We need a flatbed digital cutting table with a conveyor, for sign makers and packaging sample shops that now cut large sheets by hand. Working area is 2,650 x 3,050 mm. It should knife-cut card and foam board to 5 mm and rout boards to 15 mm with about 1 kW, following printed marks. Curled stock standing 35 mm off the bed must still pass. Loose sheets from A3 upward have to stay put without tape. It must also feed from rolls: 300 mm diameter, 200 kg across the full width, with empty 76 mm cores staying in place.

Travel speed is 1 m/s, reached within 0.2 s. The knife needs 10 kg of downforce, and its holder must take 200 N sideways. Changing a tool should take a minute and one key. The bed sits at 850 mm to match the customers' trolleys. Everything, loaded roll included, must fit 4.2 x 4.7 m under a 3.1 m ceiling and weigh less than 2 tonnes. Supply is 400 V three-phase, 7.2 kW in all, plus compressed air at 7 bar, in rooms up to 35 °C. Dust leaves through a 38 mm hose to the customer's extractor. Put a stop button at each corner and a connection for the light barrier that we supply separately.

We'll build about 100 a year, and I want parts and labour under 35,000 euros. We're a sheet-metal and machining shop: nothing much longer than a metre fits our mill or lathe, and special tooling has to earn its keep.

The designer's answer:

**What sets the sizes**

The hard cases are 200 N at the tool while the gantry accelerates at 1 m/s / 0.2 s = 5 m/s², a 3 m bed that stays flat under suction, and straight 3 m axes from a shop that can't mill them.

**Decisions**

1. **The gantry moves and the sheet lies still.** Passing the sheet under a fixed bridge needs 3,050 mm on each side of it, or 6.1 m against the 4.7 m allowed. The gantry travels 3,050. The carriage travels 2,837: 2,650 plus the 187 between its outer tool slots, so every slot covers the full width.

2. **The gantry also pulls the conveyor.** A belt motor would add a servo, gearbox and drive. Instead, two air-operated grippers pinch the felt belt's edges against stainless jaws, and the gantry draws it forward. Six clamps hold the stock to the belt. This choice serves the cost aim.

3. **A hollow deck in twelve suction zones.** A solid 40 mm aluminium deck weighs about 1,000 kg and takes the table to 2.3 t. Four bonded panels, each with two 5 mm skins on 30 mm square tube, weigh about 285 kg.
   - At 0.25 bar the top skin bends about 0.12 mm over the 191 mm between ribs, if they hold it rigidly. Without each zone's middle rib the span is 413 mm and the bend 2.6 mm.
   - Each zone has its own valve, so suction isn't spent on empty bed. Each row of six has a 2.2 kW blower, standing behind the base.
   - Twenty-four M12 studs level the deck.

4. **Welded tube below, ground seats above.** Three frames with 80 x 80 x 5 legs carry two side beams of 150 x 100 x 8, all S235. With the gantry at the rear, 332 mm past the last frame, about 510 N bends a side beam 0.03 mm. Each 3,330 mm rail sits on a bar that is tapped and ground after welding, since welding would pull a finished seat out of line.

5. **One motor on each side of the gantry.** The gantry moves an estimated 90 kg, so it needs 90 x 5 + 200 = 650 N.
   - A 400 W servo with an 8:1 gearbox gives 1.27 N m x 8 x 0.94 / 0.0255 m = 375 N rated and 550 N peak. One is too weak; two give 750 and 1,100 N.
   - With the carriage at one end, that side needs 52 x 5 + 200 = 460 N, within its peak.
   - At 160 mm a turn, 1 m/s is 3,000 rpm, the motor's rated speed.
   - The carriage needs 14 x 5 + 200 = 270 N, so it takes the same set.
   - A bearing in each pulley's outer end keeps most of the belt's pull off the gearbox.

6. **An extruded beam without rail threads.** The beam is 6063, 126 x 90 mm. Each carriage rail has 52 screws, and threads drilled over 3 m would drift away from the rail's holes. Two extruded T-slots therefore hold 200 mm steel nut bars with four M4 threads each, which slide to suit. An extruded shoulder locates the lower rail, because the mill can't cut one. The right leg's wide holes let it move 1.5 mm either way to match the side rails.

7. **Tools that drop into dovetails.** A module enters from the front, drops 15 mm and is locked by one M4 screw, which wedges it against both flanks. The router spans two slots. A camera between the first two slots reads the printed marks.

8. **Downforce, and no drop without power.** Each tool has a 50 mm stroke on an 8 x 4 ball screw.
   - The motor gives 0.09 x 2π / 0.004 x 0.9 = 127 N.
   - A spring outweighs the knife: 18 N against about 14 N, so it can't drop without power. Whether the spare 4 N also turns the screw back and lifts it is to be tested.
   - At full depth the spring takes 30 N, leaving 127 + 14 - 30 = 111 N for the 98 N asked.

9. **A stiff, steered knife.** A 42CrMo4 spindle runs in two 6805 bearings with centres 30 mm apart. With 200 N at the holder's lower end, 59 mm below the lower bearing, that bearing carries 592 N, against a static rating of about 2.6 kN. The steering motor sits in slots with 0.8 mm each way to tension its belt. It gives 0.26 N m rated, or 93 N at the blade's edge, 2.8 mm off axis; its 1 N m peak is for short loads.

10. **Rolls on four free rollers.** The 50 mm rollers leave a 65 mm gap, so a 76 mm core can't fall through. A 200 kg roll of 300 mm diameter puts about 520 N on each, against the 800 N rating.

11. **Stops.** Two dampers of 48 J meet the gantry at each end. The heavier side brings 26 J of motion and 8 J of motor push, before rotor and chain. In an emergency that side stops in 52 / 550 = 0.095 s, so power is cut after 0.2 s.

**Making it, 100 a year**

- Frames, beams and members: sawn tube and laser-cut plate, drilled in jigs, welded and powder coated.
- Skirt, covers and cabinet: laser-cut, bent DC01 steel.
- Saddles, legs, tool plates and blocks: milled 6061, all short enough for the mill.
- Beam, chain tray and clamp bodies: our own extrusion dies, cut to length.
- Spindles, holders and rings: turned.
- Hoods and module covers: moulded ABS, with draft and 2 to 3 mm walls.
- Camera housing, socket box and dust shoe: sintered PA12, without tools.

**Bought:** rails, servos, gearboxes, pulleys, ball screws, blowers, valves, cylinders, felt belt, router, camera and switchgear.

**Cables and hoses:** one chain runs along the right side (bend radius 120 mm) and one behind the beam (100 mm). They carry power, data and air. The dust hose hangs from a trolley on an overhead track, held by two bent poles.

**Assembly and service**

1. Bolt up the frames; fit the cabinet, side beams, shimmed cross members and levelling studs.
2. Fit the roller ends with the gantry's drives and idlers.
3. Fit the deck panels with their valves, level them, then add the manifolds.
4. Fit the side rails and saddles. Build the beam with its nut bars and rails on the bench, then add the clamps, drive and carriage.
5. Thread the toothed belts; splice and tension the felt.
6. Fit the skirt, covers, chains, roll support, blowers and hose support, then hang in the tools.

A hatch in the right panel opens onto the cabinet. The return rollers draw along slots to tighten the felt.

**Check against the brief**

Two changes called for below aren't in the model yet: it still has the 2.2 kW blowers with overload relays to match, and it lacks the second router motor.

| Target | Verdict |
|---|---|
| 2,650 x 3,050 mm | Met for each tool. The router sits 22 mm ahead of the knife, so a job using both has 3,028 mm |
| Knife 5 mm, router 15 mm | Met: 8 mm of cutting edge, 22 mm of flute. The knife reaches only 1 mm into the belt and the bit just to its surface, so routing needs a 2 mm underlay |
| Curl of 35 mm | Met: 44 mm under the camera at its lowest |
| 1 m/s in 0.2 s | Met on estimated masses: the heavier side needs 52 x 5 = 260 N of its 375 N rated; no speed reserve |
| 10 kg downforce | Met by calculation: 111 N at full depth, which leaves 13 N for friction in the guide |
| 200 N at the holder | To be tested: the spindle's bearings carry it, but the slide and dovetail aren't worked out, and the 1 mm blade can't take it across its face |
| Router of about 1 kW | Met as input: 1,050 W, of which about 620 W reaches the collet |
| Printed marks | To be tested |
| Holding A3 | To be tested: the sheet covers about a sixth of its zone, and the rest of the zone leaks. If it slips, the zones must be made smaller |
| 200 kg roll, empty core | Met for a full-width roll; half that in one bay |
| Feeding | Not shown: the pull that belt and roll need must be worked out. Gripper friction to be tested |
| One key, one minute | One screw for a module, time to be tested; missed for the router bit, whose collet needs a spanner. Each table must get a second router motor with the next bit already in its collet, so that only the collar's M5 pinch screw needs a key; that adds the price of a motor, and the swap, cable plug included, is still to be timed |
| Bed at 850 mm | Met: deck at 847 mm plus 3 mm of felt |
| 4.2 x 4.7 m, 3.1 m ceiling | Met without the dust hose: about 3.81 x 4.20 m with chains at their ends and a roll loaded; 2.74 m high. How far the hose's slack swings past the left side is to be tested |
| Under 2 t | Met by estimate: 1.8 t with a 200 kg roll |
| 400 V, 7.2 kW | Missed if everything runs at full load: blowers and servos at 85 % efficiency draw 5.6 / 0.85 = 6.6 kW and the router 1.05 kW, before 24 V loads; the draw in real work is to be tested. Before release the blowers must shrink to 1.5 kW each, and their starters' overload relays to suit: with both 24 V supplies at their full 0.96 kW that makes (3.0 + 1.2 + 0.96) / 0.85 + 1.05 = 7.1 kW. That leaves 1 %, which hangs on the assumed 85 %, and it costs suction, so both the draw and the hold on A3 sheets have to be tested with the smaller blowers |
| 35 °C room | To be tested: 150 W in 24 m³/h of air adds about 19 K, which makes 54 °C against the drives' 55 °C. With 1 K left, the cabinet's losses must be worked out before release, and a larger fan fitted in the door if they exceed 150 W |
| Air at 7 bar | Met: the air set is made for 7 bar, at which each clamp presses with 200 N; at 6 bar it's still 170 N |
| Stop buttons, barrier connection | Met: four buttons, one at each corner, and an M12 socket in the right panel |
| 38 mm dust hose | Met for size; dust pickup to be tested |
| 35,000 euros | Not costed; parts and labour must be added up before release. No belt motor, one servo set used three times and a shared lifting unit serve it |

Weak spots:

- 200 N at mid-span bends the beam about 0.4 mm fore and aft (estimate), and belt stretch can add 0.13 mm (100 N a side on 790 N/mm), so cutting accuracy needs testing.
- The carriage's chain swings 133 mm past the left hood, and the right hood passes the tool parking plates with 75 mm to spare. Both places rely on the light barrier.
- The hood moulds, at 100 pieces a year each, have the weakest case for tooling. They must be priced against hoods made without moulds before they're ordered.
- Grinding the 3.3 m rail seats needs a long-bed grinder or a subcontractor.

design.py (build123d, millimetres) builds the pieces and their assembly, and ends with product, the parts list, where each made piece names the folder of its shop programs. Its other words: bodies: what moves as one, the first standing still; joins: how the copies of a body hold; joints: a tree, each at 0 in the pose drawn; couples: gears, screws, belts and cables; springs: their two ends; cables: drawn only; order: each copy with the way it comes from, and how far; show: about six seconds of the product at work; beside: lies by the product; yearly: how many are made in a year; spec: the ratings, loads, sizes and flows of such a product; drives: what moves each axis; tools: tool points with their payload. Part 1 of 6:

FILE: design.py
"""Flatbed digital cutting table with conveyor, working area 2,650 x 3,050.

x runs across the table, y from the front to the rear. The machine's X axis (gantry) lies along y, its Y axis (carriage) along x.
Pieces that are used in many places stand about their own middle; the others about the datum of the unit they belong to:
table (floor, middle of the front), gantry (lower front edge of the beam), carriage (its left edge) or module (floor of the dovetail).
"""
from collections import defaultdict
from dataclasses import dataclass, replace
from functools import cache
from math import acos, atan2, ceil, cos, degrees, radians, sin, sqrt, tan

from build123d import *


# ---- Table
LENGTH, SKIN, TOP = 3750, 1530, 850  # over the corner housings, half width over the skirt, working height
FELT, FELT_WIDTH, STOCK, ORIGIN = 3, 2720, 3, (1325, 185)  # the stock lies against the origin, at the front right
STOCK_W, STOCK_L, UNDERLAY = 1280, 3000, 2  # the router cuts through the stock into an underlay
SHEET, THICK_SHEET, THIN_WALL = 2, 3, 2  # panels, housings and cabinet; small brackets; light tubes
PANEL_HOLE, TRAY_HOLE = 7, 6.5  # for M5, wide, so that long rows of screws all go in
SKIRT_Z, OVERHANG_Z, LEDGE_Z, LEDGE_W, LEDGE_H = 90, 575, 790, 45, 30
SETBACK, SEAM_Y, BASE_END = 430, 2816, 3100
HOUSING_X, HOUSING_Y, NOSE_Z, NOSE_TOP, NOSE_FOOT = 1380, 124, 805, 35, 45
HOUSING_RIB_X, HOUSING_RIB_Y, HOUSING_RIB_PLAY = 1413, 112, 0.5  # the rib stands outboard of the roller's shaft and ahead of the idler
COVER_IN, COVER_X, COVER_Z, COVER_SHEET = 1374, 1480, 820, 3  # leaves a slot of 14 beside the felt, for the gripper's jaw
STOP_Z, SWITCH_Y, SWITCH_Z, MAINS_D = 765, 580, 330, 16
GAUGE_X, GAUGE_Y, LEFT_GAUGE_Y = 1415, 215, 3200  # the right tool gauge serves slots 2 and 3

# ---- Base
LEG, LEG_Z = 80, (70, 623)
LEG_X = SKIN - SHEET - LEG / 2
FRAME_Y = (SETBACK + SHEET + LEG / 2, (SETBACK + BASE_END) / 2, BASE_END - SHEET - LEG / 2)
TIE_W, TIE_H, TIE_Z, TUBE_WALL, SUPPORT_D = 60, 80, (130, 470), 5, 25
SOLE, CAP, PAD, PAD_X, PAD_LENGTH = 20, 10, 12, 1475, 160
SIDE_W, SIDE_H, SIDE_WALL, SIDE_Y = 150, 100, 8, 100
SIDE_IN, SIDE_Z = SKIN - SHEET - SIDE_W, LEG_Z[1] + CAP + PAD + SIDE_H / 2
SIDE_TOP, SIDE_ROWS = SIDE_Z + SIDE_H / 2, (SIDE_Z - 23, SIDE_Z + 23)
MEMBER_PITCH, MEMBER_PLATE, MEMBER_WALL, MEMBER_SHIM = 650, 6, 5, 2

# ---- Vacuum deck: four bonded panels of three zones each
PANEL_W, PANEL_L, ZONE, DECK_SKIN, RIB = 1330, 1750, 443, 5, 30
DECK, DECK_W, DECK_L = RIB + 2 * DECK_SKIN, PANEL_W - 1, PANEL_L - 1  # a joint of 1 between panels
DECK_Z = TOP - FELT - DECK
ROW_Y = (LENGTH / 2 - PANEL_L / 2, LENGTH / 2 + PANEL_L / 2)
MEMBER_Y = [row + k * MEMBER_PITCH for row in ROW_Y for k in (-1, 0, 1)]
SUCTION_D, SUCTION_PITCH, SUCTION_FIELD, FIELD_PITCH = 4, 40, (5, 42), 210  # a field of holes on each side of a zone's middle rib
PORT_D, PORT_X, PORT_Y = 40, 105, -325
VALVE_X = [side * PANEL_W / 2 + k * ZONE + PORT_X for side in (-1, 1) for k in (-1, 0, 1)]
PIPE_D, PIPE_WALL, PIPE_Z, PIPE_X = 75, 3.6, 592, (-1400, 1290)
BLOWER_X, BLOWER_Y, HOSE_Z = (-400, -900), 3420, 300

# ---- Conveyor and roll support
ROLLER_D, ROLLER_WALL, ROLLER_Y, ROLLER_SHAFT, ROLLER_FACE = 120, 5, 58, 20, FELT_WIDTH + 8
ROLLER_Z = TOP - FELT - ROLLER_D / 2
RETURN_D, RETURN_WALL, RETURN_CROWN, RETURN_TAPER, RETURN_Y, RETURN_Z = 80, 5, 1, 600, 185, 578
TAKE_UP_Y, TAKE_UP_EDGE = (110, 200), 70  # the slots of both return rollers take up 92 of the felt's 7,840
PLATE = 10  # roller plates and drive plates
PLATE_X = SIDE_IN - PLATE
ARM_X, ARM_SHEET, ARM_EAR, ARM_DIP = (-1400, -40, 40, 1400), 5, 18, 280
BAR_D, BAR_L, BAR_SHAFT, BAR_Y, BAR_Z = 50, 1350, 15, (3905, 4020), 300  # 65 between the bars, so that an empty 76 core stays up

# ---- Gantry and its axis
GANTRY_Y, X_TRAVEL = 2170, (300, 3350)  # the beam's front face: as it stands, and its ends
BEAM_Z, BEAM_H, BEAM_D, BEAM_X = 904, 126, 90, (-1510, 1580)
BEAM_BACK, RAIL_SHOULDER, BEAM_PORTS = 8, 2.5, [(y, z) for y in (24, 76) for z in (13, 113)]
X_RAIL_X, X_RAIL_Y, SEAT, SEAT_H, RAIL_PITCH = 1455, (200, 3530), 20, 19.5, 60
X_RAIL_Z, X_GUIDE = SIDE_TOP + SEAT_H, 30
SADDLE_Y, SADDLE_L, SADDLE_T, SADDLE_X, X_BLOCK_Y = 40, 240, 20, (-74, 55), (-80, 80)
SADDLE_Z = X_RAIL_Z + X_GUIDE - BEAM_Z
UPRIGHT = 20  # the gantry's legs
PULLEY_LEAD, GEAR_RATIO = 160, 8  # belt to a turn of the pulley
X_PITCH, X_PULLEY_R, X_BELT_BACK = 10, 24.55, 2  # AT10: 790 N/mm a side at the least
Y_PITCH, Y_PULLEY_R, Y_BELT_BACK = 5, 24.85, 1.5  # AT5
X_CLAMP_TEETH, Y_CLAMP_TEETH = 16, 15  # each clamp holds both ends of its belt
X_BELT_W, X_BELT_X, X_PULLEY_Z, X_IDLER_Y, X_DRIVE_Y = 32, 1393, 775, 152, 185  # the drive is measured from the rear
FORK_CHEEK, FORK_GAP, FORK_X, FORK_W, AXLE_D = 12, 3, (-30, 47), 36, 12
IDLER_BEARING_D, IDLER_BEARING_W, IDLER_SEAT, IDLER_SHIM = 28, 8, 27.98, 1  # 6001 in a seat N7
SUPPORT_ARM, SUPPORT_POST, SUPPORT_W, PIN_SEAT = 12, (30, 58), 22, 11.98  # carries a drive pulley's outer bearing
X_BUFFER, Y_BUFFER, OVERRUN = (34, 30), (28, 26), 5  # diameter and length; the way from the end of travel to a buffer
LUG_X, LUG_W, LUG_T, BUFFER_Z = 1458, 30, 20, 808
LUG_Y = [end + SADDLE_Y + side * (SADDLE_L / 2 + OVERRUN + X_BUFFER[1] + LUG_T / 2) for side, end in zip((-1, 1), X_TRAVEL)]
X_HOME_AT, Y_HOME_AT, LEFT_STOP_AT = (238, 780), (132, 116), (107, 113)  # y and z
Y_RAIL_Z, Y_GUIDE, Y_BELT_W = (BEAM_H / 2 - 47.5, BEAM_H / 2 + 47.5), 24, 50
T_SLOT_MOUTH, T_SLOT_LIP, T_SLOT_PLAY, T_SLOT_R = 5.5, 3.5, 0.8, 0.4  # behind each Y rail
NUT_BAR_W, NUT_BAR_T, NUT_BAR_L, NUT_BAR_PITCH = 10, 5, 200, 4 * RAIL_PITCH
Y_BELT_Y, Y_BELT_Z, Y_DRIVE_X = -8, (BEAM_H - Y_BELT_W) / 2, 1636
Y_PULLEY_Y, Y_IDLER_X, SHELF_Z = Y_BELT_Y + Y_PULLEY_R, -SKIN - FORK_X[1], 102
MOTOR_X, MOTOR_Z, MOTOR_L = 45, -65, 105  # the servo on its gearbox
HOOD = [(1580, -101, 202, 0, 234), (1610, -99.5, 200, 2, 232), (1650, -96, 197, 4, 229), (1690, -90, 193, 6, 223),  # x, front, back, bottom, top
        (1730, -79, 186, 8, 209), (1758, -58, 173, 11, 184), (1770, -34, 154, 15, 158)]
CAP_X, CAP_Y, CAP_Z = -1618, (-21, 113), (-11, 133)  # the small left hood
SHELL, HOOD_PLAY, HOOD_DRAFT = 3, 1.3, 1.5
CLAMP_X, CLAMP_Y, CLAMP_W, CLAMP_Z, CLAMP_LIFT, GRIPPER_X = [(k - 2.5) * ZONE for k in range(6)], 243, 36, 39, 45, 1350
COIL_R, COIL_PITCH, COIL_TAIL = 20, 24, 30  # the spiral air tubes between the clamps
TRAY_Z, TRAY_BACK, TRAY_L, KNOB_Y, CLAMP_RAIL_Z = 38, 200, 3000, 209, (40, 64)
TRAY_WALL, TRAY_FLANGE, TRAY_PITCH = 5, (20, 98), 290
JAW_L, JAW_GAP, JAW_REACH, RAMP_L, RAMP_ANGLE = 60, 1.5, 16, 18, 25

# ---- Cable chains
CHAIN_W, CHAIN_H, CHAIN_LINK, CHAIN_TAIL = 80, 40, 40, 240
X_CHAIN_X, X_CHAIN_Y, X_CHAIN_Z, X_CHAIN_R, X_TRAY_Y = 1576, 990, 745, 120, (75, 1900)
Y_CHAIN_X, Y_CHAIN_Y, Y_CHAIN_R = -690, 155, 100
X_ANCHOR_Y, Y_ANCHOR_X = 1825, 35  # the fixed ends
Y_CHAIN_Z = TRAY_Z + CHAIN_H / 2 + Y_CHAIN_R
GLAND_Z, RESET_Y, RESET_LEAD = 130, 535, 6  # the glands of the mains and of the reset station
INLET_Y, USB_Y, BARRIER_Y, NETWORK_Y = 1950, 2030, 2110, 2190  # air, computer, light barrier and camera
HATCH_Y, HATCH_Z, HATCH_LAP = (622, 1708), (180, 550), 18  # over the cabinet
ENTRY_Y, ENTRY_Z, ENTRY_D = 2010, 600, 70  # where the chain's cables enter the base

# ---- Carriage
CARRIAGE_X, Y_TRAVEL = 330, (-1552, 1285)  # its left edge: as it stands, and its ends
CARRIAGE_W, CARRIAGE_T, SLOT_X, Y_BLOCK_X = 271, 10, (40, 157, 227), (94, 228)
FACE_Y = -Y_GUIDE - CARRIAGE_T
FLOOR_Z, STEP_Z, ROOF_Z, BOX_Y = (136, 146), 174, 283, (45, 199)
BOX = [(CARRIAGE_W, 200), (186, ROOF_Z), (0, ROOF_Z)]
CAMERA_X, CAMERA_Y, CAMERA_W, CAMERA_Z, CAMERA_TRAVEL, SOCKET_BOX_Z = 100, -135, 45, (71, 183), 10, 216
CAMERA_BAR, CAMERA_BAR_Z, CAMERA_PIN_Z = 20, (50, 165), 130
TOOL_SOCKETS, SOCKET_BOX_Y = [(x, z) for x in (-10, 10) for z in (235, 266)], -153
COUPLINGS, PASS_Z, PASS_D = [(70, 216), (70, 249)], 250, 28

# ---- Modules, drawn raised
DOVETAIL, DOVETAIL_H, DOVETAIL_ANGLE, LUG_ROWS, LUG_L, DROP = 27.5, 4, 60, (10, 75), 13, 15
SEAT_X, SEAT_L, SEAT_FLOOR, SEAT_LEAD = (-33, 36), 108, 4, 1.5
LOCK_AT, LOCK_GROOVE, LUG_LAND, LUG_RELIEF = (31.5, 46), 1.5, 7.5, 0.5
BACK_W, BACK_Y, BACK_H = 56, (-10, -DOVETAIL_H), 204
Z_STROKE, Z_LEAD, Z_SCREW_Y, Z_RAIL_Z, Z_BLOCK_Z, Z_SHELF = 50, 4, -38, (13, 163), (87, 135), (176, 188)
SLIDE_Y, SLIDE_Z, BLOCK_Z, BLOCK_W = (-29, -23), (70, 150), (72, 112), 51.7
ROD_AT, SPRING_Z = (17, -51), (12, 108)
KNIFE_Y, SPINDLE_Z, C_MOTOR_Y, C_MOTOR_Z, C_BELT_Z, C_RADII = -77, (48, 166), -122.2, 77, (59, 65), (18.85, 6.1)
C_TAKE_UP = 0.8  # each way in the slots of the steering motor, which tension its belt
BEARING_D, BEARING_BORE, BEARING_W, SPACER_L, SPACER_BORE, SLEEVE_D = 37, 25, 7, 23, 33.5, 28.5  # 6805
NIP, PRELOAD = 0.3, 0.08  # the outer rings stand proud under their retainer; the sleeve is shorter than the spacer, and takes up the bearings' play
BEARING_TOP = BLOCK_Z[1] + NIP
BEARING_Z = (BEARING_TOP - SPACER_L - 2 * BEARING_W, BEARING_TOP - BEARING_W)
SHANK, PIN_Z, HOLDER_Z, KNIFE_Z, KNIFE_SCREW_Z = 20, 163, 20, (-5, 40), 30
Z_HOME_AT, Z_STOP_AT, Z_STOP_L, INDEX_AT, FLEX_AT, PLUG_Y = (-20, -26), (16, -26.5), 25, (-16, -60.5), (22.5, -15.5), 30
ROUTER_Y, ROUTER_DOWN, COLLAR_D, COLLAR_H, SLIT, SHOE_D, SHOE_Z, BRUSH_L = -99, 44, 43, 20, 5, 72, 22, 26  # 43 mm Euro collar
MODULE_W, NOSE_W, COVER_WALL, COVER_TAPER = 61.2, 56.1, 2, 2  # widths at the screws; what each side loses by its draft
CROWN, NOSE_Y, GRIP_Z, GRIP_L = (0, -22, 313), -146, 129, 5
GUIDE_X, GUIDE_Y, GUIDE_Z, GUIDE_R, GUIDE_LEG, DUST_D, POST_SHEET = -83, 9, 355, 76, 76, 38, 8

# ---- Hose support
POLE_D, POLE_WALL, POLE_X, POLE_GAP, POLE_FOOT = 50, 3, 1900, 270, 6
POLE_H, POLE_R, POLE_BEND, BOOM, BOOM_END, BOOM_HOLE, SPLAY = 2200, 150, 78, 1700, 140, 30, 15
STAY_Z, CROSS_Z, PARK_Z, PARK_X, BRACKET, PARK_PLATE = (200, 480), 2025, (965, 1565), 115, 6, 8
BOOM_REACH = POLE_R + BOOM * sin(radians(POLE_BEND)) + BOOM_END - BOOM_HOLE
BOOM_Z = POLE_H + POLE_R + BOOM * cos(radians(POLE_BEND))
TRACK_X, TRACK_Z, TRACK_L, TRACK = POLE_X - BOOM_REACH * cos(radians(SPLAY)), BOOM_Z - POLE_D / 2, 2300, 40
HANGER_Y, HANGER_RATIO = 2005, 0.7

# ---- Cabinet
CABINET_AT, CABINET_D, CABINET_L, CABINET_H = (1190, 650, 210), 250, 950, 310
BEARER, BEARER_WALL, BEARER_X, GROMMET_AT, DIN_Z = 40, 3, (1230, 1400), (190, 155), 215
DIN_Y = {"Terminal block": [70], "Circuit breaker": [125], "Pump starter": [178, 226], "Contactor": [276, 324], "Router relay": [366], "Safety relay": [405], "Power supply": [465]}
FUSE_Y, FUSE_Z = {"Branch breaker": [280, 300, 320, 340], "Power supply": [390], "Head breaker": [438], "Fuse block": [465], "Camera injector": [500]}, 70  # on the lower rail
DEPTH = {"Terminal block": 52, "Circuit breaker": 76, "Pump starter": 98, "Contactor": 96, "Router relay": 100, "Safety relay": 120, "Power supply": 130,
         "Servo drive": 135, "Mains filter": 65, "Branch breaker": 76, "Head breaker": 76, "Fuse block": 60, "Camera injector": 80}
DRIVE_Y, DRIVE_Z, FILTER_AT = (570, 630, 690), 190, (150, 70)
FAN_AT, FAN_CUT, FAN_DEPTH = (780, 65), 92, 45  # low in the door, beside the drives
BOARD_T, BOARD_LIFT, BOARD_EDGE = 1.6, 10, 5
CONTROL_BOARD, VALVE_BOARD, HEAD_BOARD = (140, 90), (140, 70), (170, 110)
CONTROL_PLUGS = {"supply": (-50, -35), "drives": (-30, -37), "safety": (-14, -37), "valves": (18, -37), "USB": (46, -37),
                 "X left": (-50, 37), "X right": (-33, 37), "Y": (-16, 37), "left gauge": (16, 37), "right gauge": (31, 37), "head": (48, 37)}
VALVE_PLUGS = {"supply": (-50, 25), "coils": (-20, 27), "control": (18, 27), "front": (-46, -27), "rear": (-19, -27), "air": (20, -27)}
BRIDGES, BRIDGE_PITCH = [f"{axis}{slot}" for slot in (1, 2, 3) for axis in "ZC"], 27
HEAD_PLUGS = {"supply": (-60, 44), "data": (-20, 47), "tools": (56, 47), **{f"slot {k}": ((k - 2) * 2 * BRIDGE_PITCH, -36) for k in (1, 2, 3)},
              **{motor: ((k - 2.5) * BRIDGE_PITCH, -44) for k, motor in enumerate(BRIDGES)}}

X, Y, Z = Vector(1, 0, 0), Vector(0, 1, 0), Vector(0, 0, 1)
CUT, KEEP = Mode.SUBTRACT, Mode.INTERSECT
HERE, HALF_TURN = Location(), Rot(0, 0, 180)
REAR = Pos(0, LENGTH, 0) * HALF_TURN  # takes the front right corner to the rear left
GANTRY = Pos(0, GANTRY_Y, BEAM_Z)
CARRIAGE = GANTRY * Pos(CARRIAGE_X, 0, 0)
SLOTS = [Pos(x, FACE_Y - SEAT_FLOOR, 0) for x in SLOT_X]

STEEL, SHEET_STEEL, ALLOY, SHEET_ALLOY, EXTRUSION = "mild steel S235", "steel DC01", "aluminium 6061-T6", "aluminium 5052-H32", "aluminium 6063-T6"
BAR_STEEL, TOUGH_STEEL, STAINLESS = "free-cutting steel 11SMnPb30", "alloy steel 42CrMo4", "stainless steel 304"
BLACK, GREY, ZINC, BRIGHT, BLACKENED = "#2c2c2d paint", "#434345 paint", "zinc steel", "aluminium", "blackened steel"
GREY_PLASTIC, ANODISED = "#434345 plastic", "#2c2c2d anodised"


# ======== Features: each adds to, or cuts from, the part that is being built

def span(size):
    """A pair of limits, or a width about zero."""
    return sorted(size) if isinstance(size, tuple) else (-size / 2, size / 2)


def facing(at, way, across=None):
    """The place at a point whose z axis points that way."""
    return Plane(at, x_dir=across, z_dir=way).location


def aimed(place, way):
    return Plane(place).from_local_coords(way) - place.position


def block(x, y, z, mode=Mode.ADD):
    low, high = zip(span(x), span(y), span(z))
    with Locations(low):
        Box(*(Vector(high) - Vector(low)), align=Align.MIN, mode=mode)


def boss(d, spots, way, length, mode=Mode.ADD):
    with Locations(*[facing(spot, way) for spot in spots]):
        Cylinder(d / 2, length, align=(Align.CENTER, Align.CENTER, Align.MIN), mode=mode)


def drill(d, spots, way, depth):
    boss(d, spots, way, depth, CUT)


def outline(*corners):
    """A face through corners (u, v), or (u, v, radius) where they are rounded."""
    face = Face(Wire.make_polygon([corner[:2] for corner in corners]))
    for u, v, radius in (corner for corner in corners if len(corner) == 3 and corner[2]):
        face = face.fillet_2d(radius, [face.vertices().sort_by_distance((u, v))[0]])
    return face


def oblong(u, v, radius=0):
    (u0, u1), (v0, v1) = span(u), span(v)
    return outline((u0, v0, radius), (u1, v0, radius), (u1, v1, radius), (u0, v1, radius))


def wrapped(*wheels):
    """The face inside a taut band round wheels (u, v, radius), listed anticlockwise."""
    runs = []
    for (u0, v0, r0), (u1, v1, r1) in zip(wheels, wheels[1:] + wheels[:1]):
        line = Vector(u1 - u0, v1 - v0)
        out = line.normalized().rotate(Axis.Z, -degrees(acos((r0 - r1) / line.length)))
        runs.append(Edge.make_line(Vector(u0, v0) + out * r0, Vector(u1, v1) + out * r1))
    arcs = [Edge.make_tangent_arc(a @ 1, a % 1, b @ 0) for a, b in zip(runs, runs[1:] + runs[:1])]
    return Face(Wire([edge for pair in zip(runs, arcs) for edge in pair]))


def inside(thickness, *points):
    """The line that runs one thickness to the left of the given one."""
    points = [Vector(p) for p in points]
    normals = [Z.cross(b - a).normalized() for a, b in zip(points, points[1:])]
    return [tuple(p + (m + n) * (thickness / (1 + m.dot(n))))[:2] for p, m, n in zip(points, normals[:1] + normals, normals + normals[-1:])]


def folded(thickness, *points):
    """The section of a folded sheet that lies left of the line; each inside radius is one thickness."""
    left = [(Vector(b) - Vector(a)).cross(Vector(c) - Vector(b)).Z > 0 for a, b, c in zip(points, points[1:], points[2:])]
    near = [(*p, r * thickness) for p, r in zip(points, [0, *(1 + turn for turn in left), 0])]
    far = [(*p, r * thickness) for p, r in zip(inside(thickness, *points), [0, *(2 - turn for turn in left), 0])]
    return outline(*near, *far[::-1])


def slab(axis, profile, size, mode=Mode.ADD):
    """Extrudes a profile along X (drawn in y, z), Y (in x, z) or Z (in x, y)."""
    low, high = span(size)
    plane = Plane.YZ if axis == X else Plane.XZ if axis == Y else Plane.XY
    extrude(Pos(axis * low) * (plane * profile), high - low, dir=axis, mode=mode)


def turned(*profile, at=HERE, mode=Mode.ADD):
    """Revolves a profile of (radius, z) about the z axis of a place."""
    revolve(at * (Plane.XZ * outline(*profile)), Axis(at.position, aimed(at, Z)), mode=mode)


def stepped(start, *steps, bore=0, at=HERE, mode=Mode.ADD):
    """A shaft from z = start through steps (diameter, z of its end)."""
    starts = [start, *(z for _, z in steps)]
    turned((bore / 2, start), *[(d / 2, z) for (d, end), begin in zip(steps, starts) for z in (begin, end)], (bore / 2, starts[-1]), at=at, mode=mode)


def hexagon(flats, z, mode=Mode.ADD):
    slab(Z, outline(*[(flats / sqrt(3) * cos(radians(a)), flats / sqrt(3) * sin(radians(a))) for a in range(0, 360, 60)]), z, mode)


def box_tube(axis, u, v, wall, size, radius=None):
    radius = 2 * wall if radius is None else radius
    slab(axis, oblong(u, v, radius), size)
    slab(axis, oblong(u - 2 * wall, v - 2 * wall, max(radius - wall, 0)), size, CUT)


def round_tube(axis, d, wall, size):
    low, high = span(size)
    boss(d, [axis * low], axis, high - low)
    drill(d - 2 * wall, [axis * low], axis, high - low)


def band(axis, wheels, thickness, size):
    slab(axis, wrapped(*[(u, v, r + thickness) for u, v, r in wheels]), size)
    slab(axis, wrapped(*wheels), size, CUT)


def lead_in(d, spots, way, size=0.5):
    with Locations(*[facing(spot, way) for spot in spots]):
        Cone(d / 2 + size, d / 2, size, align=(Align.CENTER, Align.CENTER, Align.MIN), mode=CUT)


# ======== Screwed joints: one pattern gives the clearance holes, the threads and the screws.
# On the rollers, drives, gantry and head every thread that is not set by hand takes medium threadlocker; a screw that touches ABS has a nylon patch instead.

PITCH = {3: 0.5, 4: 0.7, 5: 0.8, 6: 1, 8: 1.25, 10: 1.5, 12: 1.75, 16: 2}
CLEARANCE = {2.9: 3.4, 3: 3.4, 4: 4.5, 4.2: 4.8, 5: 5.5, 6: 6.6, 8: 9, 10: 11}
CAP_HEAD = {3: (5.5, 2.5), 4: (7, 3), 5: (8.5, 4), 6: (10, 5), 8: (13, 6), 10: (16, 8)}  # head, key
CLINCH = {3: (4.2, 6.3, 1.5), 4: (5.4, 7.9, 2)}  # self-clinching nuts for sheet: shank, body, height
BUSH, BUSH_L = {8: 14, 12: 20}, 16  # weld-in bushes for tubes: hole, length
STANDARD = {"Cap": "ISO4762 M", "Button": "ISO7380 M", "Flat": "ISO10642 M", "Set": "ISO4026 M", "Tapping": "TAPPING "}


def grid(xs, ys, zs):
    each = lambda v: v if isinstance(v, (list, tuple, range)) else [v]
    return [Vector(x, y, z) for x in each(xs) for y in each(ys) for z in each(zs)]


def about(middle, half):
    return (middle - half, middle + half)


def row(size, pitch):
    """As many places at that pitch as fit between two limits, centred."""
    low, high = span(size)
    count = int((high - low - 20) // pitch)
    return [(low + high - count * pitch) / 2 + k * pitch for k in range(count + 1)]


def tapped(d, spots, way, depth):
    """Blind threads, with the tap drill three pitches deeper."""
    drill(d, spots, way, depth)
    drill(round(d - PITCH[d], 1), spots, way, depth + ceil(3 * PITCH[d]))


def thread(d, start, end, male=False, pitch=None):
    return {"male": male, "d": d, "pitch": pitch or PITCH[d], "from": list(start), "to": list(end)}


@dataclass
class Screws:
    kind: str
    d: float
    length: float
    spots: list  # on the outer face of what is clamped
    way: Vector  # into the work
    grip: float = 0  # from the outer face to the thread
    sink: float = 0  # depth of the counterbore
    hole: float = 0  # a clearance hole that is wider than usual

    def moved(self, *places):
        return replace(self, spots=[(place * Pos(spot)).position for place in places for spot in self.spots], way=aimed(places[0], self.way))

    def seen_from(self, place):
        return self.moved(place.inverse())

    def mouths(self):
        return [Vector(spot) + self.way * self.grip for spot in self.spots]

    def clear(self, beyond=0):
        drill(self.hole or CLEARANCE[self.d], self.mouths(), -self.way, self.grip + beyond)
        if self.sink:
            drill(CAP_HEAD[self.d][0] + 1, self.spots, self.way, self.sink)
        if self.kind == "Flat":
            lead_in(CLEARANCE[self.d], self.spots, self.way, (2.25 * self.d - CLEARANCE[self.d]) / 2)

    def tap(self, through=None):
        engaged = self.sink + self.length - self.grip
        if self.kind == "Tapping":
            drill(round(0.8 * self.d, 1), self.mouths(), self.way, through or engaged + 2)
        elif through:
            drill(self.d, self.mouths(), self.way, through)
        else:
            tapped(self.d, self.mouths(), self.way, ceil(engaged + 1.5 * PITCH[self.d]))

    def seat_nuts(self, sheet):
        drill(CLINCH[self.d][0], self.mouths(), self.way, sheet)

    def seat_bushes(self, wall):
        drill(BUSH[self.d], self.mouths(), self.way, wall)

    def threads(self, depth):
        return [thread(self.d, mouth, mouth + self.way * depth) for mouth in self.mouths()]


@cache
def make_screw(kind, d, length):
    with BuildPart() as part:
        shank = [(0, -length), (0.4 * d, -length), (d / 2, 0.1 * d - length)]
        if kind == "Cap":
            head, key = CAP_HEAD[d]
            turned(*shank, (d / 2, 0), (head / 2, 0), (head / 2, d), (0, d))
            hexagon(key, (0.45 * d, d), CUT)
        elif kind == "Flat":
            turned(*shank, (d / 2, -0.62 * d), (1.12 * d, 0), (0, 0))
            hexagon(0.62 * d, (-0.4 * d, 0), CUT)
        elif kind == "Set":
            turned(*shank, (d / 2, 0), (0, 0))
            hexagon(d / 2, (-0.4 * length, 0), CUT)
        elif kind == "Tapping":
            turned((0, -length), (0.1 * d, -length), (d / 2, 0.8 * d - length), (d / 2, 0), (0.95 * d, 0), (0.95 * d, 0.55 * d), (0.62 * d, 0.83 * d), (0, 0.83 * d))
            hexagon(0.55 * d, (0.5 * d, d), CUT)
        else:
            turned(*shank, (d / 2, 0), (0.95 * d, 0), (0.88 * d, 0.22 * d), (0.42 * d, 0.55 * d), (0, 0.55 * d))
            hexagon(0.62 * d, (0.2 * d, d), CUT)
    return part.part


# ======== Parts list: make_side_beam() is the piece "Side beam"

PIECES = {}


def listed(make, entry):
    PIECES[make.__name__[5:].replace("_", " ").capitalize()] = entry
    return cache(make)


def made(material, finish, **more):
    return lambda make: listed(make, {"folder": make.__name__[5:], "material": material, "finish": finish, **more})


def bought(what, material="steel", finish="steel", **more):
    return lambda make: listed(make, {"bought": what, "material": material, "finish": finish, **more})


def clinch_nut(d):
    shank, body, height = CLINCH[d]
    stepped(-0.9, (shank, 0), (body, height), bore=d)


@bought("CLINCH M3", finish=ZINC)
def make_clinch_nut_3():
    with BuildPart() as part:
        clinch_nut(3)
    return part.part


@bought("CLINCH M4", finish=ZINC)
def make_clinch_nut_4():
    with BuildPart() as part:
        clinch_nut(4)
    return part.part


@bought("weld-in threaded bush M8, 14 x 16, unplated", threads=[thread(8, (0, 0, 0), (0, 0, BUSH_L))])
def make_weld_bush_8():
    with BuildPart() as part:
        stepped(0, (BUSH[8] - 0.1, BUSH_L), bore=8)
    return part.part


@made(STEEL, BLACK, threads=[thread(12, (0, 0, 0), (0, 0, BUSH_L))])
def make_weld_bush_12():
    """Drilled and tapped after welding, so that its stud stands upright and on its pitch."""
    with BuildPart() as part:
        stepped(0, (BUSH[12], BUSH_L), bore=12)
    return part.part


# ======== Base: three welded frames, two side beams, six cross members

SIDE_BEAM = Pos(SIDE_IN + SIDE_W / 2, LENGTH / 2, SIDE_Z)
PAD_SCREWS = Screws("Cap", 10, 20, grid(0, (-62, 62), -CAP), Z, CAP)
MEMBER_SCREWS = Screws("Cap", 8, 20, grid(-MEMBER_PLATE - MEMBER_SHIM, (-48, 48), [z - SIDE_Z for z in SIDE_ROWS]), X, MEMBER_PLATE + MEMBER_SHIM)
COVER_SCREW = Screws("Button", 5, 10, grid(45, 0, TOP - SIDE_Z), -Z, COVER_SHEET)
PLATE_SCREWS = Screws("Cap", 8, 20, grid(PLATE_X, (130, 245), SIDE_ROWS), X, PLATE)
HOUSING_SCREWS = Screws("Button", 5, 10, grid(SKIN, 112, SIDE_ROWS), -X, SHEET)
PANEL_SCREWS = Screws("Button", 5, 10, grid(SKIN, (180, 380, 480, 1000, LENGTH / 2, 2750, 2880, 3570), SIDE_Z), -X, SHEET, hole=PANEL_HOLE)
SKIRT_SCREWS = Screws("Button", 5, 10, grid(LEG / 2 + SHEET, 0, (130, 550)), -X, SHEET, hole=PANEL_HOLE)
STAY_SCREWS = Screws("Cap", 8, 20, grid(LEG / 2 + SHEET + BRACKET, (-20, 20), 0), -X, SHEET + BRACKET)
END_SCREWS = Screws("Button", 5, 10, grid((-1320, -440, 440, 1320), -TIE_W / 2 - SHEET, 0), Y, SHEET, hole=PANEL_HOLE)
ARM_SCREW = Screws("Cap", 8, 20, grid(30, TIE_W / 2 + SHEET + ARM_SHEET, 0), -Y, SHEET + ARM_SHEET)
BEARER_SCREW = Screws("Cap", 5, 10, grid(0, 0, TIE_H / 2 + BEARER_WALL), -Z, BEARER_WALL)
DECK_SCREWS = Screws("Flat", 6, 50, grid((-ZONE, ZONE), (-MEMBER_PITCH, 0, MEMBER_PITCH), DECK), -Z, DECK)
STUD_X = [side * PANEL_W / 2 + k * ZONE for side in (-1, 1) for k in (-1, 1)]
STUD_FLATS, STUD_BODY, STUD_THREAD = 19, DECK_Z - SIDE_TOP - 14, 30
RAIL_SEAT = Pos(X_RAIL_X, sum(X_RAIL_Y) / 2, X_RAIL_Z)
X_RAIL_L = X_RAIL_Y[1] - X_RAIL_Y[0]
X_RAIL_SCREWS = Screws("Cap", 5, 16, grid(0, row(X_RAIL_L, RAIL_PITCH), 17.5), -Z, 17.5, sink=8.5)


def leg():
    box_tube(Z, LEG, LEG, TUBE_WALL, LEG_Z)
    SKIRT_SCREWS.tap(TUBE_WALL)


@made(STEEL, BLACK)
def make_leg():
    with BuildPart() as part:
        leg()
    return part.part


@made(STEEL, BLACK)
def make_stay_leg():
    with BuildPart() as part:
        leg()
        STAY_SCREWS.moved(*[Pos(0, 0, z) for z in STAY_Z]).seat_bushes(TUBE_WALL)
    return part.part


def tie():
    box_tube(X, TIE_W, TIE_H, TUBE_WALL, 2 * LEG_X - LEG)


@made(STEEL, BLACK)
def make_upper_tie():
    with BuildPart() as part:
        tie()
        END_SCREWS.tap(TUBE_WALL)
    return part.part


@made(STEEL, BLACK)
def make_lower_tie():
    with BuildPart() as part:
        tie()
        END_SCREWS.tap(TUBE_WALL)
        BEARER_SCREW.moved(*[Pos(x, 0, 0) for x in BEARER_X]).tap(TUBE_WALL)
        BOND_SCREW.moved(Pos(0, -FRAME_Y[0], -TIE_Z[0]) * FRAME_EARTH).tap(TUBE_WALL)
    return part.part


@made(STEEL, BLACK)
def make_rear_tie():
    with BuildPart() as part:
        tie()
        END_SCREWS.moved(HALF_TURN).tap(TUBE_WALL)
        ARM_SCREW.moved(*[Pos(x, 0, 0) for x in ARM_X]).seat_bushes(TUBE_WALL)
    return part.part


@made(STEEL, BLACK)
def make_felt_support():
    with BuildPart() as part:
        round_tube(X, SUPPORT_D, THIN_WALL, FELT_WIDTH + 40)
    return part.part


@made(STEEL, BLACK)
def make_sole_plate():
    with BuildPart() as part:
        with BuildSketch():
            RectangleRounded(LEG - TUBE_WALL, LEG - TUBE_WALL, 6)
            Circle(16 / 2, mode=CUT)  # M16
        extrude(amount=-SOLE)
    return part.part


@made(STEEL, BLACK)
def make_leg_cap():
    with BuildPart() as part:
        slab(Z, oblong((-35, SKIN - SHEET - PAD_X - 1), PAD_LENGTH, 5), (-CAP, 0))
        PAD_SCREWS.clear()
    return part.part


@made(STEEL, BLACK)
def make_beam_pad():
    with BuildPart() as part:
        slab(Z, oblong(70, PAD_LENGTH + 20, 6), (0, PAD))
        PAD_SCREWS.tap(PAD)
    return part.part


@bought("levelling foot M16 x 90, pad 80", finish=ZINC, threads=[thread(16, (0, 0, 30), (0, 0, 110), male=True)])
def make_levelling_foot():
    with BuildPart() as part:
        turned((0, 0), (40, 0), (40, 8), (14, 20), (8, 20), (8, 110), (0, 110))
        hexagon(19, (20, 30))
    return part.part


@bought("ISO4032 M16", finish=ZINC)
def make_foot_nut():
    with BuildPart() as part:
        hexagon(24, (0, 14.8))
        Hole(16 / 2)
    return part.part


@made(STEEL, BLACK)
def make_side_beam():
    """Drilled alike from both ends, so that it serves on either side."""
    with BuildPart() as part:
        box_tube(Y, SIDE_W, SIDE_H, SIDE_WALL, LENGTH - 2 * SIDE_Y)
        for screws in (MEMBER_SCREWS.moved(*[Pos(SIDE_IN, y, SIDE_Z) for y in MEMBER_Y]), PLATE_SCREWS, HOUSING_SCREWS, PANEL_SCREWS):
            screws = screws.seen_from(SIDE_BEAM)
            replace(screws, spots=sorted({(p.X, end * p.Y, p.Z) for p in screws.spots for end in (-1, 1)})).tap(SIDE_WALL)
    return part.part


@made(STEEL, BLACK)
def make_rail_seat():
    """Tapped in line and ground flat on the welded beam. The right rail is set to a straightedge, and the left one follows the gantry."""
    with BuildPart() as part:
        block(SEAT, X_RAIL_L, (-SEAT_H, 0))  # the mill is too short to cut a shoulder
        X_RAIL_SCREWS.tap()
    return part.part


@made(STEEL, BLACK)
def make_stop_lug():
    """Carries a buffer, and the end of the side cover."""
    with BuildPart() as part:
        slab(Y, oblong(LUG_W, (SIDE_TOP, TOP - COVER_SHEET), 2), LUG_T)
        drill(6, [(0, -LUG_T / 2, BUFFER_Z)], Y, LUG_T)  # M6
    return part.part


@made(STEEL, BLACK)
def make_cross_member():
    with BuildPart() as part:
        box_tube(X, TIE_W, SIDE_H, MEMBER_WALL, 2 * (SIDE_IN - MEMBER_SHIM - MEMBER_PLATE))
        drill(BUSH[12], grid(STUD_X, 0, SIDE_H / 2), -Z, MEMBER_WALL)
    return part.part


@made(STEEL, BLACK)
def make_member_plate():
    """Ends a cross member, and reaches over the X belt to carry the side cover."""
    top, face, back = TOP - COVER_SHEET - SIDE_Z, -MEMBER_SHIM, -MEMBER_SHIM - MEMBER_PLATE
    with BuildPart() as part:
        slab(Y, outline((face, -58), (face, top - MEMBER_PLATE, 8), (54, top - MEMBER_PLATE), (54, top), (back, top, 8 + MEMBER_PLATE), (back, -58)), 124)
        for end in (-1, 1):
            slab(X, outline((end * 62, 50), (end * 25, 90), (end * 25, top), (end * 62, top)), (back, 60), CUT)
        MEMBER_SCREWS.clear()
        COVER_SCREW.tap(MEMBER_PLATE)
    return part.part


@made(SHEET_STEEL, ZINC)
def make_member_shim():
    """Drops over the screws once the side beams are parallel. Cut from sheet of 0.5 to 4, as the gap asks."""
    low, high = [z - SIDE_Z for z in SIDE_ROWS]
    with BuildPart() as part:
        slab(X, oblong(124, (low - 9, high + 11), 2), (-MEMBER_SHIM, 0))
        for y in {spot.Y for spot in MEMBER_SCREWS.spots}:
            slab(X, wrapped((y, -SIDE_H, 5), (y, high, 5)), (-MEMBER_SHIM, 0), CUT)
    return part.part


@made(BAR_STEEL, ZINC, threads=[thread(12, (0, 0, -STUD_BODY - 4), (0, 0, -STUD_BODY - STUD_THREAD), male=True)])
def make_levelling_stud():
    """Screwed up or down to level the deck, and locked by its nut."""
    end = -STUD_BODY - STUD_THREAD
    with BuildPart() as part:
        hexagon(STUD_FLATS, (-STUD_BODY, 0))
        turned((0, end), (4.8, end), (6, end + 1.2), (6, -STUD_BODY), (0, -STUD_BODY))
        tapped(6, [(0, 0, 0)], -Z, 12)
    return part.part


@bought("ISO4035 M12", finish=ZINC)
def make_stud_nut():
    with BuildPart() as part:
        hexagon(18, (0, 6))
        Hole(12 / 2)
    return part.part


# ======== Vacuum deck, valves and blowers

PORTS = grid([k * ZONE + PORT_X for k in (-1, 0, 1)], PORT_Y, 0)
VALVE_SCREWS = Screws("Cap", 4, 12, grid(0, (-33, 33), -6), Z, 6)


@made(SHEET_ALLOY, BRIGHT)
def make_deck_top():
    with BuildPart() as part:
        block(DECK_W, DECK_L, (DECK - DECK_SKIN, DECK))
        DECK_SCREWS.clear()
        with Locations(Z * DECK), GridLocations(ZONE, 0, 3, 1), GridLocations(FIELD_PITCH, 0, 2, 1), GridLocations(SUCTION_PITCH, SUCTION_PITCH, *SUCTION_FIELD):
            Hole(SUCTION_D / 2, DECK_SKIN)
    return part.part


@made(SHEET_ALLOY, BRIGHT)
def make_deck_bottom():
    with BuildPart() as part:
        block(DECK_W, DECK_L, (0, DECK_SKIN))
        drill(PORT_D, PORTS, Z, DECK_SKIN)
        DECK_SCREWS.clear()
        VALVE_SCREWS.moved(*map(Pos, PORTS)).tap(DECK_SKIN)
    return part.part


@made(EXTRUSION, BRIGHT)
def make_zone_rib():
    with BuildPart() as part:
        box_tube(Y, RIB, RIB, THIN_WALL, DECK_L - 2 * RIB, radius=0)
    return part.part


@made(EXTRUSION, BRIGHT)
def make_end_rib():
    with BuildPart() as part:
        box_tube(X, RIB, RIB, THIN_WALL, DECK_W, radius=0)
    return part.part


@made(EXTRUSION, BRIGHT)
def make_middle_rib():
    """Short of the zone's ends, so that air passes round it."""
    with BuildPart() as part:
        box_tube(Y, RIB, RIB, THIN_WALL, PANEL_L - 250, radius=0)
        DECK_SCREWS.seen_from(Pos(ZONE, 0, DECK / 2)).clear()
    return part.part


@bought("vacuum zone valve DN32 with union, air operated, pilot solenoid 24 V 2 W", "PVC", "grey plastic", grams=700)
def make_zone_valve():
    with BuildPart() as part:
        stepped(0, (80, -6), (50, -120), (57, -145), (50, -167), (PORT_D - 0.1, PIPE_Z + 26 - DECK_Z))
        boss(44, [(0, 0, -80)], X, 85)
        block((50, 80), 22, (-62, -32))
        Hole(32 / 2)
        VALVE_SCREWS.clear()
    return part.part


@made("PVC", "grey plastic")
def make_manifold():
    with BuildPart() as part:
        round_tube(X, PIPE_D, PIPE_WALL, PIPE_X)
        drill(PORT_D, grid(VALVE_X, 0, PIPE_D / 2), -Z, PIPE_D / 2)
    return part.part


@bought("PVC end cap 75", "PVC", "grey plastic")
def make_pipe_cap():
    with BuildPart() as part:
        stepped(-35, (PIPE_D + 12, 6))
        drill(PIPE_D + 0.1, [(0, 0, 0)], -Z, 35)
    return part.part


@bought("PVC elbow 75 with hose tail 60", "PVC", "grey plastic")
def make_pipe_elbow():
    with BuildPart() as part:
        boss(PIPE_D + 12, [(35, 0, 0)], -X, 125)
        boss(60, [(-50, 0, 0)], -Z, 90)
        drill(PIPE_D + 0.1, [(0, 0, 0)], X, 35)
        drill(PIPE_D - 2 * PIPE_WALL, [(0, 0, 0)], -X, 84)
        drill(52, [(-50, 0, 0)], -Z, 90)
    return part.part


@bought("side-channel blower 400 V 2200 W with silencers, vacuum relief valve 250 mbar and rubber feet", "aluminium", "#9a9c9e paint", grams=36000)
def make_blower():
    shaft = facing((0, 0, 185), Y, X)
    with BuildPart() as part:
        turned((0, 20), (80, 20, 15), (80, 75), (72, 75), (72, 255), (160, 255, 40), (160, 360, 40), (90, 360), (70, 340), (0, 340), at=shaft)
        with Locations(shaft * Pos(0, 0, 165)), PolarLocations(74, 10):
            Box(16, 4, 170)  # cooling fins
        block(90, (110, 200), (250, 310))  # terminal box
        boss(90, grid((-62, 62), 0, 62), Y, 300)  # silencers
        boss(40, [(-95, 90, 62)], -X, 65)  # relief valve: opens when the zones are shut
        block(260, (110, 300), (12, 24))
        boss(36, grid((-110, 110), (130, 280), 0), Z, 12)
        drill(56, grid((-62, 62), 0, 62), Y, 60)  # G2 ports
    return part.part


# ======== Conveyor

BEARING_SCREWS = Screws("Cap", 8, 20, grid((-35.5, 35.5), 0, 11), -Z, 11)  # UFL004
TAKE_UP_SCREW = Screws("Cap", 6, 130, grid(PLATE / 2, TAKE_UP_EDGE, RETURN_Z), Y, TAKE_UP_Y[0] - TAKE_UP_EDGE)  # threaded to the head; draws the felt to 0.3 N/mm
GEARBOX_SCREWS = Screws("Cap", 5, 16, [place.position for place in PolarLocations(52 / 2, 4, 45).local_locations], -Z, PLATE).moved(Pos(0, 0, PLATE))
X_FORK_SCREWS = Screws("Cap", 5, 20, grid((-22, 41), (-10, 10), -PLATE), Z, PLATE)
ROLLER_BEARING = facing((PLATE, ROLLER_Y, ROLLER_Z), X, Z)
X_DRIVE = facing((0, X_DRIVE_Y, X_PULLEY_Z), X, -Z)
X_IDLER = facing((PLATE, X_IDLER_Y, X_PULLEY_Z), X, Y)
X_SUPPORT = facing(X_DRIVE.position, X, -Y)
X_HOME = facing((PLATE, *X_HOME_AT), X, Y)


def roller_plate():
    foot = [(48, 605, 8), (TAKE_UP_EDGE, 595, 4), (TAKE_UP_EDGE, 557, 4), (150, 545, 10), (270, 545, 10)]
    slab(X, outline((14, 800, 10), *foot, (270, 745, 10), (230, 838, 10), (42, 838, 10)), (0, PLATE))
    slab(X, wrapped(*[(y, RETURN_Z, ROLLER_SHAFT / 2 + 0.2) for y in TAKE_UP_Y]), (0, PLATE), CUT)
    drill(ROLLER_SHAFT + 4, [ROLLER_BEARING.position], -X, PLATE)
    BEARING_SCREWS.moved(ROLLER_BEARING).tap(PLATE)
    PLATE_SCREWS.seen_from(Pos(PLATE_X, 0, 0)).clear()
    TAKE_UP_SCREW.clear()


@made(STEEL, BLACK)
def make_front_roller_plate():
    with BuildPart() as part:
        roller_plate()
        X_FORK_SCREWS.moved(X_IDLER).clear()
        drill(8.5, [X_HOME.position], -X, PLATE)
    return part.part


@made(STEEL, BLACK)
def make_rear_roller_plate():
    with BuildPart() as part:
        roller_plate()
        drill(40.5, [X_DRIVE.position], X, PLATE)
        GEARBOX_SCREWS.moved(X_DRIVE).clear()
        X_SUPPORT_SCREWS.moved(X_SUPPORT).tap(PLATE)
    return part.part


@made(STEEL, "light grey paint")
def make_roller_tube():
    with BuildPart() as part:
        round_tube(X, ROLLER_D, ROLLER_WALL, ROLLER_FACE)  # precision drawn tube: too long to be turned
    return part.part


@made(STEEL, "light grey paint")
def make_roller_disc():
    with BuildPart() as part:
        with BuildSketch(Plane.YZ):
            Circle(ROLLER_D / 2 - ROLLER_WALL - 0.1)
            Circle(ROLLER_SHAFT / 2 + 0.1, mode=CUT)
        extrude(amount=PLATE / 2, both=True)
    return part.part


@made(STEEL, "light grey paint")
def make_roller_flange():
    """Flush with the felt; guides its edge, and so keeps it off the gripper's jaw."""
    with BuildPart() as part:
        round_tube(X, ROLLER_D + 2 * FELT, FELT + ROLLER_WALL, SHEET)
    return part.part


@made(STEEL, "light grey paint")
def make_roller_shaft():
    with BuildPart() as part:
        boss(ROLLER_SHAFT, [(-SIDE_IN - 28, 0, 0)], X, 2 * (SIDE_IN + 28))
    return part.part


FLANGE_UNIT = "self-aligning flange bearing unit UFL004, sealed"
INSERT_SCREW = Screws("Set", 5, 5, grid(0, ROLLER_SHAFT / 2 + 5, 22), -Y)


@bought(FLANGE_UNIT, "zinc", ZINC, grams=140)
def make_flange_bearing():
    with BuildPart() as part:
        slab(Z, wrapped((-35.5, 0, 9.5), (0, 0, 27.5), (35.5, 0, 9.5), (0, 0, 27.5)), (0, 11))
        stepped(11, (52, 17))
        stepped(0, (30.2, 4.9), (42.2, 13.1), (30.2, 17), mode=CUT)
        BEARING_SCREWS.clear()
    return part.part


@bought(FLANGE_UNIT, threads=INSERT_SCREW.threads(5))
def make_bearing_insert():
    with BuildPart() as part:
        stepped(2, (30, 5), (42, 13), (30, 26), bore=ROLLER_SHAFT + 0.02)
        INSERT_SCREW.tap(8)
    return part.part


RETURN_UNIT = "crowned conveyor roller 80 x 5 x 2728 on sealed ball bearings, fixed shaft 20 with cross holes M6"

@bought(RETURN_UNIT, finish=ZINC)
def make_return_roller():
    end, r, bore = ROLLER_FACE / 2, RETURN_D / 2, ROLLER_SHAFT / 2 + 0.1
    half = [(r, end - RETURN_TAPER), (r - RETURN_CROWN, end), (bore, end), (bore, end - 14), (r - RETURN_WALL, end - 14)]
    with BuildPart() as part:
        turned(*half, *[(u, -v) for u, v in half[::-1]], at=facing((0, 0, 0), X))
    return part.part


@bought(RETURN_UNIT, finish=ZINC, threads=[thread(6, (x, -10, 0), (x, 10, 0)) for x in about(0, PLATE_X + PLATE / 2)])
def make_return_shaft():
    with BuildPart() as part:
        boss(ROLLER_SHAFT, [(-SIDE_IN - 1, 0, 0)], X, 2 * (SIDE_IN + 1))
        drill(6, grid(about(0, PLATE_X + PLATE / 2), -ROLLER_SHAFT / 2, 0), Y, ROLLER_SHAFT)
    return part.part


@bought("conveyor belt, porous polyester felt 3 x 2720, spliced in place", "felt", "#b9b8b3 plastic", grams=32000)
def make_felt_belt():
    with BuildPart() as part:
        wheels = [(ROLLER_Y, ROLLER_Z, ROLLER_D / 2), (RETURN_Y, RETURN_Z, RETURN_D / 2)]
        band(X, (*wheels, *[(LENGTH - y, z, r) for y, z, r in wheels[::-1]]), FELT, FELT_WIDTH)
    return part.part


@bought("display board 1280 x 3000 x 3", "card", "white plastic", prop=True, grams=2500)
def make_work_sheet():
    with BuildPart() as part:
        block((-STOCK_W, 0), (0, STOCK_L), (0, STOCK))
    return part.part


@bought("routing underlay, porous fleece 1280 x 3000 x 2", "felt", "#b9b8b3 plastic", prop=True, grams=1500)
def make_underlay():
    with BuildPart() as part:
        block((-STOCK_W, 0), (0, STOCK_L), (0, UNDERLAY))
    return part.part


SHAFT_SCREWS = Screws("Cap", 8, 20, grid(0, [y - FRAME_Y[2] for y in BAR_Y], BAR_Z), X, ARM_SHEET)
SPACER_SCREW = Screws("Cap", 8, 20, grid(0, sum(BAR_Y) / 2 - FRAME_Y[2], ARM_DIP - 25), X, ARM_SHEET)
BAY, ARM_GAP = [ARM_X[k + 1] - ARM_X[k] - ARM_SHEET for k in (0, 1)]


@made(STEEL, BLACK)
def make_roll_arm():
    """Its ears lie inside the bars' outline and it dips between them, so that a roll over both bays touches the bars only."""
    root, (near, far), top = TIE_W / 2 + SHEET, [spot.Y for spot in SHAFT_SCREWS.spots], BAR_Z + ARM_EAR
    end, round_off = far + ARM_EAR, ARM_EAR - 1
    cradle = [(end, top, round_off), (far - ARM_EAR, top, round_off), (far - ARM_EAR, ARM_DIP, 15), (near + ARM_EAR, ARM_DIP, 15), (near + ARM_EAR, top, round_off)]
    with BuildPart() as part:
        slab(Z, folded(ARM_SHEET, (0, end), (0, root), (45, root)), (100, 500))
        slab(X, outline((root, 100), (650, 100, 60), (end, 240, 20), *cradle, (250, top, 60), (70, 500, 10), (root, 500)), (0, 45), KEEP)
        for screws in (ARM_SCREW.moved(*[Pos(0, 0, z) for z in TIE_Z]), SHAFT_SCREWS, SPACER_SCREW):
            screws.clear()
    return part.part


def end_threads(length):
    """M8 in both ends of a bar that lies along x."""
    return [thread(8, X * side * length / 2, X * side * (length / 2 - 18)) for side in (-1, 1)]


def tap_ends(length):
    for side in (-1, 1):
        tapped(8, [X * side * length / 2], X * -side, 18)


@bought(f"round spacer 20 x {ARM_GAP}, M8 in both ends", finish=ZINC, threads=end_threads(ARM_GAP))
def make_arm_spacer():
    with BuildPart() as part:
        boss(20, [X * -ARM_GAP / 2], X, ARM_GAP)
        tap_ends(ARM_GAP)
    return part.part


BAR_UNIT = "conveyor roller 50 x 1350 on sealed ball bearings, fixed shaft 15 with M8 in both ends, 800 N"


@bought(BAR_UNIT, finish=ZINC)
def make_roll_bar():
    with BuildPart() as part:
        round_tube(X, BAR_D, (BAR_D - BAR_SHAFT) / 2 - 0.1, BAR_L)
        drill(BAR_D - 2 * THIN_WALL, [(14 - BAR_L / 2, 0, 0)], X, BAR_L - 28)
    return part.part


@bought(BAR_UNIT, finish=ZINC, threads=end_threads(BAY))
def make_roll_shaft():
    with BuildPart() as part:
        boss(BAR_SHAFT, [X * -BAY / 2], X, BAY)
        tap_ends(BAY)
    return part.part


@bought("ribbed plug for tube 50 x 3", "LDPE", "black plastic")
def make_tube_plug():
    with BuildPart() as part:
        bore = POLE_D / 2 - POLE_WALL + 0.05  # the ribs as the tube bends them; free they are 1.5 wider
        ribs = [p for z in (-14, -10, -6) for p in ((bore - 2, z), (bore, z + 1.5), (bore, z + 3), (bore - 2, z + 3))]
        turned((0, 0), (bore - 4, 0), (bore - 4, -14), *ribs, (bore - 2, 0), (POLE_D / 2, 0), (POLE_D / 2, 4, 2), (0, 4))
    return part.part


# ======== Skirt, side covers and corner housings

NOSE = [(HOUSING_Y, TOP), (NOSE_TOP, TOP), (0, NOSE_Z), (NOSE_FOOT, OVERHANG_Z), (HOUSING_Y, OVERHANG_Z)]
NOSE_LEAN = atan2(NOSE_FOOT, NOSE_Z - OVERHANG_Z)
HOUSING_W = SKIN - HOUSING_X
STOP = facing((0, (NOSE_Z - STOP_Z) * tan(NOSE_LEAN), STOP_Z), (0, -cos(NOSE_LEAN), -sin(NOSE_LEAN)), X)
SWITCH = facing((SKIN, SWITCH_Y, SWITCH_Z), X, Y)
SWITCH_SCREWS = Screws("Button", 4, 12, [Vector(-24, -24, 4), Vector(24, 24, 4)], -Z, 4 + SHEET)


@made(SHEET_STEEL, BLACK)
def make_corner_housing():
    with BuildPart() as part:
        slab(X, folded(SHEET, *NOSE), HOUSING_W)
        drill(22.5, [STOP.position], aimed(STOP, -Z), SHEET)  # IEC 60947-5-1 panel hole
    return part.part


@made(SHEET_STEEL, BLACK)
def make_corner_cheek():
    first, *corners, last = inside(SHEET, *NOSE)
    with BuildPart() as part:
        slab(X, outline(first, *[(*p, SHEET + 1) for p in corners], last), SHEET)
        HOUSING_SCREWS.seen_from(Pos(SKIN - SHEET / 2, 0, 0)).clear()
    return part.part


@made(SHEET_STEEL, BLACK)
def make_corner_rib():
    """Steps over the end of the side beam, and takes into it a hand that leans on the housing and a blow on the stop button."""
    (_, roof), *corners, _, _ = inside(SHEET, *NOSE)
    low, end, step = SIDE_TOP - SIDE_H, SIDE_Y - HOUSING_RIB_PLAY, SIDE_TOP + HOUSING_RIB_PLAY
    foot = ((NOSE_Z - low) * tan(NOSE_LEAN) + SHEET / cos(NOSE_LEAN), low)
    with BuildPart() as part:
        slab(X, outline((HOUSING_RIB_Y, roof), *[(*p, SHEET + 1) for p in corners], foot, (end, low, 2), (end, step, HOUSING_RIB_PLAY), (HOUSING_RIB_Y, step, 2)), THICK_SHEET)
    return part.part


PANEL_Y = (HOUSING_Y + 3, SEAM_Y - 2)
HATCH_SCREWS = Screws("Button", 4, 8, grid(SHEET, row(HATCH_Y, 500), (HATCH_Z[0] + HATCH_LAP / 2, HATCH_Z[1] - HATCH_LAP / 2)), -X, SHEET)


def skirt_holes():
    PANEL_SCREWS.seen_from(Pos(SKIN, 0, 0)).clear()
    SKIRT_SCREWS.moved(*[Pos(LEG_X - SKIN, at, 0) for at in FRAME_Y]).clear()


def side_panel():
    """The right side's skirt from the corner to the seam, folded round the front leg."""
    (front, back), root, relief = PANEL_Y, SETBACK + 7, OVERHANG_Z - 3
    slab(X, outline((front, LEDGE_Z), (front, OVERHANG_Z), (root, OVERHANG_Z), (root, SKIRT_Z), (back, SKIRT_Z), (back, LEDGE_Z)), (-SHEET, 0))
    slab(Z, folded(SHEET, (-55, SETBACK), (0, SETBACK), (0, root)), (SKIRT_Z, relief))
    skirt_holes()
